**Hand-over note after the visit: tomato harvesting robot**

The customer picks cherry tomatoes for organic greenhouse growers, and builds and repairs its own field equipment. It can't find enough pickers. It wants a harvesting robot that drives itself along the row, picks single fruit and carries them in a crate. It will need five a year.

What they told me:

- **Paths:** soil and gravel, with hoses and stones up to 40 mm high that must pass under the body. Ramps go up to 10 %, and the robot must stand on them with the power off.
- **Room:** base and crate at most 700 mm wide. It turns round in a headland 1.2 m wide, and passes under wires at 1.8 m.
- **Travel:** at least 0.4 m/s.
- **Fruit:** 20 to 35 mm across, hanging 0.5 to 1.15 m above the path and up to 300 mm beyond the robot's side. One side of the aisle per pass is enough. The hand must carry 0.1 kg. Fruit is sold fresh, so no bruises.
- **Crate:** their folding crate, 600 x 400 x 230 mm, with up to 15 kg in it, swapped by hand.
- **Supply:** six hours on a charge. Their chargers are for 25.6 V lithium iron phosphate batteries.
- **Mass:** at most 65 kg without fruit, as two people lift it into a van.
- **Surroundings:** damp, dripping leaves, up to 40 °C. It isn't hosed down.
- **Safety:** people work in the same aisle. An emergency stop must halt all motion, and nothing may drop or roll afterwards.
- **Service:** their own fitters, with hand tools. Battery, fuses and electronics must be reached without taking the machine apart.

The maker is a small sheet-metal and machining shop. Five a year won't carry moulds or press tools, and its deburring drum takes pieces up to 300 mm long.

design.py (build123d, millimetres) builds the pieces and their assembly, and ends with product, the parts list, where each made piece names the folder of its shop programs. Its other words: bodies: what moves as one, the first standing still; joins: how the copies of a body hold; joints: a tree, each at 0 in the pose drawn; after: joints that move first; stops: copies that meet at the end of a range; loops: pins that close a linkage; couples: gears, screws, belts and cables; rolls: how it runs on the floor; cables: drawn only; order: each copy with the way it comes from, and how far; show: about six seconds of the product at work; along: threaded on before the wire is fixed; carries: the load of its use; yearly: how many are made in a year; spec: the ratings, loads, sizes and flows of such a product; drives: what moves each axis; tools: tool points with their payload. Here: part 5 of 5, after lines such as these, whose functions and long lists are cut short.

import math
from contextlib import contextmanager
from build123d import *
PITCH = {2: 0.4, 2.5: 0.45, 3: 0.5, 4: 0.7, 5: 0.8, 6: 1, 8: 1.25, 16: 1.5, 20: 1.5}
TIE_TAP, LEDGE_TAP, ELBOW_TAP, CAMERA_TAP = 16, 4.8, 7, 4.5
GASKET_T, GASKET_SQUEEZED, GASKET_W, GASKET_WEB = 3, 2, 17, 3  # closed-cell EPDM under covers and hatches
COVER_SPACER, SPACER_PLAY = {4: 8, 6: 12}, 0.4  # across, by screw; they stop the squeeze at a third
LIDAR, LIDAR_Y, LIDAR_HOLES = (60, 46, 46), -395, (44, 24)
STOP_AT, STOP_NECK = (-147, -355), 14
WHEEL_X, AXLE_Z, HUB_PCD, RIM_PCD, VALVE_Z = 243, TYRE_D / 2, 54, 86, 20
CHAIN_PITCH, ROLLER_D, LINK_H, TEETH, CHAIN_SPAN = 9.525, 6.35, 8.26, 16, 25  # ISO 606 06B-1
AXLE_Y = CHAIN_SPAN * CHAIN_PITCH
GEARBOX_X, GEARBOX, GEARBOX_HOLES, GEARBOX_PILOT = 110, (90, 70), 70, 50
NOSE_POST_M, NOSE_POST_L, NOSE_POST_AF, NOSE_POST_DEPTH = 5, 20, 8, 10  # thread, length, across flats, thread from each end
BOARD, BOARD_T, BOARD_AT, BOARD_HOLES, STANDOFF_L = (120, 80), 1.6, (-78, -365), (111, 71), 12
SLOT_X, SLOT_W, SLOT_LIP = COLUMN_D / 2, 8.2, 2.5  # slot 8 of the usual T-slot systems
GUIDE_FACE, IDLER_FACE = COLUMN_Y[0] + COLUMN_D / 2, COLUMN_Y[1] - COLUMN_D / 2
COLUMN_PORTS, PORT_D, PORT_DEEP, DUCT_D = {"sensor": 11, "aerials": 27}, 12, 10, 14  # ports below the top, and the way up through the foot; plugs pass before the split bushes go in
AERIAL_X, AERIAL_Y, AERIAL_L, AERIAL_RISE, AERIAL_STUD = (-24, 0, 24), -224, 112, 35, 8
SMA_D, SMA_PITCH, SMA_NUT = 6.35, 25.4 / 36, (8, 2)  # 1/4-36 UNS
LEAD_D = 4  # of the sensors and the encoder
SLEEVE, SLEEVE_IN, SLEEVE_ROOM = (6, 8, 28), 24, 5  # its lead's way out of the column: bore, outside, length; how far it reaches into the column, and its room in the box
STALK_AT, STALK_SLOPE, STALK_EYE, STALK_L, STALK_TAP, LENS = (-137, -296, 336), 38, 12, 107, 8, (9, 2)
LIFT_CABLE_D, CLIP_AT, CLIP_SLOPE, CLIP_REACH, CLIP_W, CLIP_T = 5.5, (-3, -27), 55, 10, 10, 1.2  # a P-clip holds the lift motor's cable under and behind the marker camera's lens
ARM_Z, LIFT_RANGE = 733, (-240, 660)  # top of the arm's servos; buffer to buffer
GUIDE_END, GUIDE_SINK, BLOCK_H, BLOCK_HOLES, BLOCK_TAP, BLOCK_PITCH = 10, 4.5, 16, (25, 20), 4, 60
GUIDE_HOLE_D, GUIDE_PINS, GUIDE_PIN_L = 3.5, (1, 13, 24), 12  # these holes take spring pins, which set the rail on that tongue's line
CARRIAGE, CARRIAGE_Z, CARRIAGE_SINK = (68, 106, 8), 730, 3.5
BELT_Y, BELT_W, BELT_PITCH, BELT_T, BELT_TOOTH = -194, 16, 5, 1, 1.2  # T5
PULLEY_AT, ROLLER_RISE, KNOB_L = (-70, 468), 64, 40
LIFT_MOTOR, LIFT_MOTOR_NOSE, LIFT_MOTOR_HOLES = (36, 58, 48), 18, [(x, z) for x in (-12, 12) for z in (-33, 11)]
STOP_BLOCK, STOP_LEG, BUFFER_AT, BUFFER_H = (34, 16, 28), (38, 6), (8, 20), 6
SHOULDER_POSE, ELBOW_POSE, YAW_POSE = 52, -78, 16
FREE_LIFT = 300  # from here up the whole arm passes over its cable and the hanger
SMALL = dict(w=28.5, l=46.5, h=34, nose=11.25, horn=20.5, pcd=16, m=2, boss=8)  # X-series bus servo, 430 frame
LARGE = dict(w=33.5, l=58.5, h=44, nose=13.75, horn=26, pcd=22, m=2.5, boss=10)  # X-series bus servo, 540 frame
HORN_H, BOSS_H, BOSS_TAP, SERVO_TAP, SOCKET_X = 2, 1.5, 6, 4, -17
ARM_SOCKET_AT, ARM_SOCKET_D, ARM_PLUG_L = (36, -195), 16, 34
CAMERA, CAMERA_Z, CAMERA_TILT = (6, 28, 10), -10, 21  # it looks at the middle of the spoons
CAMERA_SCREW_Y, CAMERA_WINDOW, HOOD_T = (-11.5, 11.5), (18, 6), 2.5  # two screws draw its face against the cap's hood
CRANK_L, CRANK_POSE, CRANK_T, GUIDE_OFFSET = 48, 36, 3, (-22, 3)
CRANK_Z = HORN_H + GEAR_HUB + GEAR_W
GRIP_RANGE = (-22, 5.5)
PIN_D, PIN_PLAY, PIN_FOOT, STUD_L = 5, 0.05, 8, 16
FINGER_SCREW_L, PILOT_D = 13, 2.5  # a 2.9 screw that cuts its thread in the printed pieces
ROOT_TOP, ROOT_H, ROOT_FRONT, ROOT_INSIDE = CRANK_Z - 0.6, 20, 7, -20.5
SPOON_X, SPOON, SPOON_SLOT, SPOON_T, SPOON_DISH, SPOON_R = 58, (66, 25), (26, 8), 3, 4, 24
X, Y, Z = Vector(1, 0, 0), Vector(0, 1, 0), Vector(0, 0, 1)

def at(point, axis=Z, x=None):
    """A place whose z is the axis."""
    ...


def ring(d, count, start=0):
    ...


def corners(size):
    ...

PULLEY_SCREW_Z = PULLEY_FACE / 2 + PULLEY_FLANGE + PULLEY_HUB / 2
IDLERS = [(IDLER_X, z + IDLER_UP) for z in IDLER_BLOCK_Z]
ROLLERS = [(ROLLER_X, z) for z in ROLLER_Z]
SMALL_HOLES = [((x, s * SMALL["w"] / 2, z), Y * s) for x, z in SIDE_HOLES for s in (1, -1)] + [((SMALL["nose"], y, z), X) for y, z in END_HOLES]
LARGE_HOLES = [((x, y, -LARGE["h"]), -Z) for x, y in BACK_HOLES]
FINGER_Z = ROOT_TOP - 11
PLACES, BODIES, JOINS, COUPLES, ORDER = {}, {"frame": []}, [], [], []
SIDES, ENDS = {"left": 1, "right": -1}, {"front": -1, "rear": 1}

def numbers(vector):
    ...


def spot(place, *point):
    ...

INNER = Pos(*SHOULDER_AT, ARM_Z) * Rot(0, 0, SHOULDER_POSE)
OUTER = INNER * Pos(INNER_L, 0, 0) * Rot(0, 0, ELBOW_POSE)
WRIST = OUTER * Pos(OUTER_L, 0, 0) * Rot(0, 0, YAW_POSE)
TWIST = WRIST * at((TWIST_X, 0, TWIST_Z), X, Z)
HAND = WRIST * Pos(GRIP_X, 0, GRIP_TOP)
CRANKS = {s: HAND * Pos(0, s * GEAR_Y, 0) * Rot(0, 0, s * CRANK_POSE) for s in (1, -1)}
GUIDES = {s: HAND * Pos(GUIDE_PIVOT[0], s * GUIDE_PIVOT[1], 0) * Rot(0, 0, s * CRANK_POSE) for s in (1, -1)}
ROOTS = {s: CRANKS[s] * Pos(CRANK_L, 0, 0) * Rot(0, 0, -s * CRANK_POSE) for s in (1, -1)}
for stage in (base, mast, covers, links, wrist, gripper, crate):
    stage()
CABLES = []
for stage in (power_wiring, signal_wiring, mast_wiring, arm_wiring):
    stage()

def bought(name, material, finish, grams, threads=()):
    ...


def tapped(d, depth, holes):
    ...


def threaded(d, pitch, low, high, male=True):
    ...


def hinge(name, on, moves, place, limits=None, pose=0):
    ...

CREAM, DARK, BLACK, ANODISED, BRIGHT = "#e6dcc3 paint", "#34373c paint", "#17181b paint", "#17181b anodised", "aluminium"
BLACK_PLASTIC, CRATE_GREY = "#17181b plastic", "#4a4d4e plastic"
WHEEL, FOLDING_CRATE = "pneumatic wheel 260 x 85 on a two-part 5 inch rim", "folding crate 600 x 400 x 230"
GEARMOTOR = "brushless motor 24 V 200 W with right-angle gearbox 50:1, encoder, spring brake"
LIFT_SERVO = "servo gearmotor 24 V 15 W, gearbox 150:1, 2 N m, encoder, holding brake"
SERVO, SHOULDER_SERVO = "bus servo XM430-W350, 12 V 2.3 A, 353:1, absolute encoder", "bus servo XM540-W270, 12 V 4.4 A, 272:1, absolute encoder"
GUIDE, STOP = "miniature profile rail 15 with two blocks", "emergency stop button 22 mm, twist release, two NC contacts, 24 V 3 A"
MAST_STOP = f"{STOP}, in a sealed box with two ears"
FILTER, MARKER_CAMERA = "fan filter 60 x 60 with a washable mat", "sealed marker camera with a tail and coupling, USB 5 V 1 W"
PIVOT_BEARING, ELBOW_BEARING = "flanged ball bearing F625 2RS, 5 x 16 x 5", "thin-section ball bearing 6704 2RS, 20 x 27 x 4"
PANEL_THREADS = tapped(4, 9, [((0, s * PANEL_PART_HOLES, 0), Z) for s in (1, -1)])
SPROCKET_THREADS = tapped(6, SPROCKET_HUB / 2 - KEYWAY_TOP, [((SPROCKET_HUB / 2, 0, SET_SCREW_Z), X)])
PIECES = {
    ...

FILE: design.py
    "Valve": bought(WHEEL, "brass", "black rubber", 15),
    "Rim bolt": bought(WHEEL, "steel", "zinc steel", 7),
    "Wheel bolt": {"bought": "ISO4017 M8x12"},
    "Axle bearing outer": {"bought": "BEARING 6004"},
    "Axle bearing inner": {"bought": "BEARING 6004"},
    "Outboard bearing outer": {"bought": "BEARING 6804"},
    "Outboard bearing inner": {"bought": "BEARING 6804"},
    "Low screw": bought("ultra-low head socket screw M6x10, head 10 x 1.5", "steel", "zinc steel", 2.6, threaded(6, PITCH[6], -10, 0)),
    "Axle seal": bought("shaft seal 25 x 42 x 7", "rubber NBR", "black rubber", 10),
    "Axle key": bought("parallel key DIN 6885 A 6 x 6 x 20", "steel", "steel", 5),
    "Sprocket": bought(f"sprocket 06B-1, {TEETH} teeth, bore 20, keyway 6", "steel C45", "blackened steel", 175, SPROCKET_THREADS),
    "Double sprocket": bought(f"double sprocket for two chains 06B-1, {TEETH} teeth, bore 20, keyway 6", "steel C45", "blackened steel", 200, SPROCKET_THREADS),
    "Chain": bought(f"roller chain 06B-1, {2 * CHAIN_SPAN + TEETH} pitches with a connecting link", "steel", "steel", 257),
    "Gearmotor": bought(GEARMOTOR, "aluminium", "#3a3d42 paint", 3600, tapped(6, 14, [((*p, 0), Z) for p in corners((GEARBOX_HOLES, GEARBOX_HOLES))])),
    "Gearmotor shaft": bought(GEARMOTOR, "steel", "steel", 290),
    "Battery": bought("LiFePO4 battery 25.6 V 30 Ah with protection board and thermistor, 50 A", "ABS", "#2d3138 plastic", 6200),
    "Battery pad": bought("self-adhesive EPDM foam strip 40 x 6, cut to 150", "foam", "black rubber", 5),
    **{f"Cover spacer M{d}": bought(f"aluminium round spacer M{d} x {GASKET_SQUEEZED}, plain, outside {COVER_SPACER[d]}", "aluminium", BRIGHT, grams) for d, grams in ((4, 0.2), (6, 0.45))},
    "Nose post": bought("hexagon standoff M5 x 20, female-female, 8 across flats, brass", "brass", "brass", 6.79, tapped(NOSE_POST_M, NOSE_POST_DEPTH, [((0, 0, 0), -Z), ((0, 0, NOSE_POST_L), Z)])),
    "Computer": bought("vision computer 9-36 V 25 W, fanless", "aluminium", BLACK, 650),
    "Router": bought("wireless router 9-30 V 5 W", "aluminium", "grey paint", 130),
    "Wheel driver": bought("two-channel brushless motor driver 24 V 2 x 20 A with brake outputs, RS-485, safe-torque-off input and alarm output", "aluminium", "#26456e paint", 420),
    "Lift driver": bought("servo driver 24 V 5 A with brake output, RS-485, safe-torque-off input and alarm output", "aluminium", BLACK, 110),
    "Servo converter": bought("DC-DC converter 24 V to 12 V 15 A with bus and USB hub", "aluminium", BRIGHT, 260),

    "Servo fuses": bought("fuse block with three blade fuses 32 V 3 A, and feed-through terminals for bus and USB", "PA6", BLACK_PLASTIC, 55),
    "Contactor": bought("contactor 24 V 50 A with a mirror contact, coil 3 W", "PA6", BLACK_PLASTIC, 140),
    "Fuse holder": bought("fuse holder with MIDI fuse 40 A 32 V", "PA6", BLACK_PLASTIC, 45),
    "Fuse block": bought("fuse block with four blade fuses 32 V: 5 A, 7.5 A, 10 A and 10 A", "PA6", BLACK_PLASTIC, 70),
    "Fan": bought("axial fan 60 x 60 x 25 with ribbed corners, 24 V 2 W", "PBT", BLACK_PLASTIC, 64),
    "Filter frame": bought(FILTER, "ABS", BLACK_PLASTIC, 9),
    "Filter mat": bought(FILTER, "foam", "black rubber", 1),
    "Isolator": bought("battery isolator switch 48 V 100 A", "PA6", "#c0281e plastic", 110, PANEL_THREADS),
    "Charge socket": bought("keyed charging socket 30 V 10 A, touch-proof", "PA6", BLACK_PLASTIC, 40, PANEL_THREADS),
    "Lidar": bought("scanning lidar 24 V 4 W, 270 degrees", "PC", BLACK_PLASTIC, 150, tapped(3, 7, [((*p, 0), Z) for p in corners(LIDAR_HOLES)])),
    "Inertial sensor": bought("inertial sensor in a sealed case, USB 5 V 0.5 W", "ABS", "#2d3138 plastic", 90),
    "Marker camera": bought(MARKER_CAMERA, "aluminium", "#c9ccd0 paint", 89, tapped(5, STALK_TAP, [((0, 0, 0), -Z)])),
    "Marker lens": bought(MARKER_CAMERA, "glass", BLACK_PLASTIC, 1),
    "Hand camera": bought("camera module with a time-of-flight ranger, USB 5 V 1 W", "PC", BLACK_PLASTIC, 4, tapped(2, CAMERA_TAP, [((CAMERA[0], y, 0), X) for y in CAMERA_SCREW_Y])),
    "Aerial": bought("swivel aerial 2.4 / 5 GHz with its SMA bulkhead socket", "ABS", BLACK_PLASTIC, 14, threaded(SMA_D, SMA_PITCH, -AERIAL_STUD, 0)),
    "Aerial nut": bought("SMA panel nut 1/4-36, 8 across flats", "brass", "nickel", 0.4, threaded(SMA_D, SMA_PITCH, 0, SMA_NUT[1], male=False)),
    "Stop body": bought(STOP, "PA6", "#d9b310 plastic", 14, threaded(22, 1.5, -STOP_NECK, 0)),
    "Stop head": bought(STOP, "PA6", "#d8352a plastic", 12),
    "Stop nut": bought(STOP, "PA6", BLACK_PLASTIC, 2, threaded(22, 1.5, -6, 0, male=False)),
    "Stop contacts": bought(STOP, "PA6", BLACK_PLASTIC, 24),
    "Stop box": bought(MAST_STOP, "PA6", "#d9b310 plastic", 150),
    "Stop box head": bought(MAST_STOP, "PA6", "#d8352a plastic", 12),
    "Lead sleeve": bought(f"polyamide tube {SLEEVE[1]} x {SLEEVE[0]}, cut to {SLEEVE[2]}", "PA6", BLACK_PLASTIC, 0.7),
    "Crate base": bought(FOLDING_CRATE, "PP", CRATE_GREY, 800),
    "Crate side": bought(FOLDING_CRATE, "PP", CRATE_GREY, 320),
    "Crate end": bought(FOLDING_CRATE, "PP", CRATE_GREY, 240),
    "Slot nut": bought("slide-in nut M5 for slot 8 with 2.5 mm lips", "steel", "zinc steel", 7, tapped(5, 5.5, [((0, 0, 1.5), Z)])),
    "Guide rail": bought(GUIDE, "stainless steel", "blackened steel", 1080),
    "Guide block": bought(GUIDE, "stainless steel", "steel", 60, tapped(3, BLOCK_TAP, [((x, y, BLOCK_H), Z) for y, x in corners(BLOCK_HOLES)])),
    "Lift motor": bought(LIFT_SERVO, "aluminium", BLACK, 380, tapped(3, 6, [((*p, 0), Z) for p in LIFT_MOTOR_HOLES])),
    "Lift motor shaft": bought(LIFT_SERVO, "steel", "steel", 30),
    "Lift pulley": bought("timing pulley T5, 40 teeth, for a 16 mm belt, bore 10", "aluminium", "#9a9da1 paint", 170, tapped(5, 8, [((13, 0, PULLEY_SCREW_Z), X)])),
    "Idler": bought("toothed idler T5, 20 teeth, on sealed ball bearings", "aluminium", BRIGHT, 36),
    "Idler core": bought("toothed idler T5, 20 teeth, on sealed ball bearings", "steel", "steel", 10),
    "Roller": bought("tension roller 30 x 21 on sealed ball bearings", "aluminium", BRIGHT, 36),
    "Roller core": bought("tension roller 30 x 21 on sealed ball bearings", "steel", "steel", 10),
    "Lift belt": bought("timing belt T5, 16 wide, steel cords, welded endless, 2420 long", "TPU", "#85888c rubber", 95),
    "Belt clamp": bought("clamp plate for a timing belt T5 x 16", "aluminium", BRIGHT, 20),
    "Tension knob": bought("knurled knob screw M5 x 40", "steel", "#2a5db0 plastic", 11, threaded(5, 0.8, -KNOB_L, 0)),
    "Limit sensor": bought("flat inductive all-metal limit sensor 32 x 20 x 8, 5 mm range, 24 V PNP", "stainless steel", "steel", 22),
    "Rail pin": bought(f"slotted spring pin ISO 8752 {GUIDE_HOLE_D} x {GUIDE_PIN_L}", "spring steel", "blackened steel", 0.6),
    **{name: bought(f"split cable gland M20 x 1.5, IP66, with a slit insert for cables of {math.ceil(d) - 1} to {math.ceil(d)} mm", "PA6", BLACK_PLASTIC, 10, threaded(20, PITCH[20], -8, 0))
       for name, d in (("Split gland", LEAD_D), ("Motor gland", LIFT_CABLE_D))},
    "Cable clip": bought(f"nylon P-clip {LIFT_CABLE_D} mm, {CLIP_W} wide, M4", "PA6", BLACK_PLASTIC, 0.6),
    "Port bush": bought(f"split snap bush for a {PORT_D} mm hole", "PA6", BLACK_PLASTIC, 0.3),
    "Duct bush": bought("long split snap bush for a 14 mm hole", "PA6", BLACK_PLASTIC, 0.6),
    "Sheet bush": bought("split snap bush for a 14 mm hole", "PA6", BLACK_PLASTIC, 0.4),
    "Buffer": {"bought": f"FOOT 14x{BUFFER_H}"},
    "Arm socket": bought("circular connector M16, 14 poles of 3 A, with its keyed plug", "brass", BLACK_PLASTIC, 45, threaded(ARM_SOCKET_D, 1.5, 0, 12)),
    # The servos have only the tapped holes that are used, all of one depth
    "Shoulder servo": bought(SHOULDER_SERVO, "aluminium", BLACK, 150, tapped(2.5, SERVO_TAP, LARGE_HOLES)),
    "Shoulder horn": bought(SHOULDER_SERVO, "aluminium", BLACK, 13, tapped(2.5, SERVO_TAP, [((*p, HORN_H), Z) for p in ring(LARGE["pcd"], 8)])),
    "Shoulder plugs": bought(SHOULDER_SERVO, "PA6", "white plastic", 2),
    "Servo": bought(SERVO, "aluminium", BLACK, 74, tapped(2.5, SERVO_TAP, SMALL_HOLES)),
    "Servo horn": bought(SERVO, "aluminium", BLACK, 7, tapped(2, SERVO_TAP, [((*p, HORN_H), Z) for p in ring(SMALL["pcd"], 8)]) + tapped(2.5, BOSS_TAP, [((0, 0, HORN_H + BOSS_H), Z)])),
    "Case screw": bought(SERVO, "steel", "steel", 0.1),
    "Servo plugs": bought(SERVO, "PA6", "white plastic", 1),
    "Pivot bearing outer": bought(PIVOT_BEARING, "steel", "steel", 4),
    "Pivot bearing inner": bought(PIVOT_BEARING, "steel", "steel", 1.4),
    "Elbow bearing outer": bought(ELBOW_BEARING, "steel", "steel", 3.6),
    "Elbow bearing inner": bought(ELBOW_BEARING, "steel", "steel", 2.3),
    "Pivot stud": {"bought": f"STUD M3x{STUD_L}"},
    "Insert": {"bought": "INSERT M3x5"},
    "Standoff": {"bought": f"STANDOFF M3x{STANDOFF_L}"},
    **dict.fromkeys(("Finger screw", "Hanger screw"), {"bought": f"TAPPING 2.9x{FINGER_SCREW_L}"}),
    **{f"Large washer M{d}": bought(f"large washer ISO 7093 M{d}", "steel", "zinc steel", grams) for d, grams in ((3, 0.4), (5, 1.2), (8, 6))},
}
STANDARDS = {"Cap screw": "ISO4762", "Button screw": "ISO7380", "Countersunk screw": "ISO10642", "Set screw": "ISO4026", "Lock nut": "ISO10511", "Washer": "ISO7089", "Dowel": "ISO2338", "Clinch nut": "CLINCH", "Gland": "GLAND"}


def piece_entry(name):
    kind, _, size = name.rpartition(" ")
    entry = PIECES.get(name) or {"bought": f"{STANDARDS[kind]} {size}", **({"finish": "zinc steel"} if "screw" in kind else {})}
    return entry if "bought" in entry else {**entry, "folder": entry["folder"] or name.lower().replace(" ", "_")}


WHEELS = [(f"{name} {word} wheel", side, end) for name, side in SIDES.items() for word, end in ENDS.items()]
BELT_BODIES = dict(zip(("lower idler", "upper idler", "lower roller", "upper roller", "lift pulley"), (*IDLERS, *ROLLERS, PULLEY_AT)))
FRUIT = spot(HAND, CRANK_L * math.cos(math.radians(CRANK_POSE)) + ROOT_FRONT + SPOON_X, 0, FINGER_Z)

product = {
    "name": "Cherry tomato harvesting robot",
    "yearly": 5,
    "pieces": {name: piece_entry(name) for name in PLACES},
    "bodies": BODIES,
    "joins": JOINS,
    "joints": [
        *[hinge(f"{name} drive", "frame", f"{name} drive", at((side * GEARBOX_X, 0, AXLE_Z), X)) for name, side in SIDES.items()],
        *[hinge(name, "frame", name, at((side * WHEEL_X, end * AXLE_Y, AXLE_Z), X)) for name, side, end in WHEELS],
        {"name": "lift", "type": "slide", "on": "frame", "moves": "carriage", "at": [-SLOT_X, GUIDE_FACE, CARRIAGE_Z], "axis": [0, 0, 1], "range": list(LIFT_RANGE), "after": {"shoulder": -60, "elbow": 40}},  # it goes right down with the arm swung clear of the crate
        *[hinge(name, "frame", name, at((x, BELT_Y, z), Y)) for name, (x, z) in BELT_BODIES.items()],
        # Under FREE_LIFT the arm cable hangs across the arm's height. There the controller keeps links and hand out of the room ahead of the mast (x under 140, y under -250),
        # which ends the shoulder's range 45 degrees ahead of +x and leaves 20 mm to the cable.
        hinge("shoulder", "carriage", "inner link", INNER, (-97, 103), SHOULDER_POSE) | {"after": {"lift": FREE_LIFT}},
        hinge("elbow", "inner link", "outer link", OUTER, (-140, 140), ELBOW_POSE),
        hinge("wrist yaw", "outer link", "wrist", WRIST, (-100, 100), YAW_POSE),
        hinge("twist", "wrist", "hand", TWIST, (-120, 120)),
        hinge("grip", "hand", "left crank", CRANKS[1], GRIP_RANGE),
        hinge("right crank", "hand", "right crank", CRANKS[-1]),
        *[hinge(f"{name} guide", "hand", f"{name} guide", GUIDES[s]) for name, s in SIDES.items()],
        *[hinge(f"{name} finger", f"{name} crank", f"{name} finger", ROOTS[s]) for name, s in SIDES.items()],
    ],
    "stops": [{"joint": "lift", "at": travel, "between": ["Carriage-1", f"Buffer-{k + 1}"]} for k, travel in enumerate(LIFT_RANGE)],
    "loops": [{"between": [f"{name} guide", f"{name} finger"], "at": numbers(spot(GUIDES[s], CRANK_L, 0, CRANK_Z)), "axis": [0, 0, 1]} for name, s in SIDES.items()],
    "couples": [
        *COUPLES,
        {"follows": "right crank", "drive": "grip", "ratio": -1, "between": ["Follower gear-1", "Drive gear-1"]},
        {"follows": "lift pulley", "drive": "lift", "between": ["Lift pulley-1", "Belt clamp-1"], "belt": "Lift belt-1"},
        *[{"follows": f"{word} idler", "drive": "lift pulley", "between": [f"Idler-{k + 1}", "Lift pulley-1"], "belt": "Lift belt-1"} for k, word in enumerate(("lower", "upper"))],
        *[{"follows": f"{word} roller", "drive": "lift pulley", "between": [f"Roller-{k + 1}", "Lift pulley-1"], "belt": "Lift belt-1", "crossed": True} for k, word in enumerate(("lower", "upper"))],
    ],
    "rolls": {"along": [0, -1, 0], "wheels": [[name, f"Tyre-{k + 1}"] for k, (name, _, _) in enumerate(WHEELS)], "driven_by": "left front wheel"},  # all four are driven, and it steers by skidding
    "drives": [  # each peak is the current limit that is set in its driver
        *[{"joint": f"{name} drive", "by": [f"Gearmotor-{k + 1}", f"Gearmotor shaft-{k + 1}"], "rated": 25, "peak": 40, "speed": 220, "brake": True} for k, name in enumerate(SIDES)],
        {"joint": "lift", "by": ["Lift motor-1", "Lift motor shaft-1"], "rated": 60, "peak": 120, "speed": 150, "brake": True},
        {"joint": "shoulder", "by": ["Shoulder servo-1", "Shoulder horn-1"], "rated": 2.1, "peak": 6, "speed": 90},
        *[{"joint": name, "by": [f"Servo-{k + 1}", f"Servo horn-{k + 1}"], "rated": rated, "peak": peak, "speed": speed}
          for k, (name, rated, peak, speed) in enumerate((("elbow", 0.8, 4, 120), ("wrist yaw", 0.8, 2, 180), ("twist", 0.8, 1, 240), ("grip", 0.4, 0.8, 60)))],
    ],
    "tools": [{"on": "Gripper bracket-1", "at": numbers(FRUIT), "payload_kg": 0.1}],
    # Battery rail: LiFePO4 25.6 V, 50 A, through the 40 A fuse and the isolator on 6 mm2. The charging socket joins it behind that fuse, through one of 10 A.
    # Drive rail: 25.6 V, 38 A peak, behind the contactor; the brakes close without it. The board charges it through 10 ohm and reads its voltage before the contactor may close.
    #   Wheel motors, 2 x 10 A rated and 2 x 16 A peak, with their brakes and encoders: wheel driver, one 7 mm hybrid cable each.
    #   Lift motor, 2 A peak, with its brake: 7.5 A fuse, lift driver, the 5.5 mm cable that loops past the wheel; its encoder: the 4 mm lead. The driver trips 30 N over or under the arm's weight.
    #   Both drivers take their commands from the board and give back counts, current and state on an RS-485 bus, which they terminate; each has an alarm line too.
    # Stop buttons, on the nose and on the mast, in series: one contact of each lies in the line of the contactor's coil and the precharge, the other in the feed of both drivers' safe-torque-off inputs.
    #   The board reads both, the contactor's mirror contact and the drive rail; it starts only on the operator's reset, and not if they disagree.
    # Servo rail: 12 V, 15 A, from the converter, which has a 10 A fuse on the drive rail, to three 3 A fuses; from each, a pair of cores in the 9 mm arm cable and of poles in the arm socket.
    #   One lead each for the shoulder (limit 2.5 A), the elbow (2.3 A), and the chain of wrist yaw, twist and grip (2.1 A); their own drivers and encoders, on a second RS-485 bus.
    # Logic rail: 25.6 V, 3 A, from ahead of the contactor through a 5 A fuse to the control board; it feeds the coil, the fan, the two limit sensors and the computer, and through that the lidar and the router.
    # 5 V: 0.5 A on the control board for its microcontroller and bus drivers. USB from the computer: a lead each to the marker camera, the inertial sensor, the board, and the hub for the hand camera.
    # Coding pins key each limit sensor's plug and each driver's to its own socket.
    # A cable with several cores is drawn as one, and the plugs are left out, with 28 mm of straight lead for each on the computer
    "cables": CABLES,
    "order": ORDER,
    "carries": [{"on": ["Crate base-1"], "newtons": 150}],
    "show": [
        {"move": {"left drive": 130, "right drive": 130, "lift": 200, "elbow": -30, "shoulder": 10}, "seconds": 1.4},
        {"move": {"shoulder": -35, "elbow": 45, "wrist yaw": -15, "grip": 5}, "seconds": 1},
        {"move": {"grip": -16}, "seconds": 0.4},
        {"move": {"twist": 110, "lift": 217, "wrist yaw": -11.5}, "seconds": 0.6},  # the spoons lie 12 mm over the twist axis; lift and yaw keep the fruit on its spot
        {"move": {"twist": 0, "shoulder": 20, "elbow": 150, "wrist yaw": 50, "lift": -60}, "seconds": 1.8},
        {"move": {"grip": 5}, "seconds": 0.4},
        {"move": {"shoulder": 0, "elbow": 0, "wrist yaw": 0, "lift": 0, "grip": 0}, "seconds": 1.3},
    ],
    "spec": {"grams": 48000, "volts": 25.6, "run_hours": 6},
}
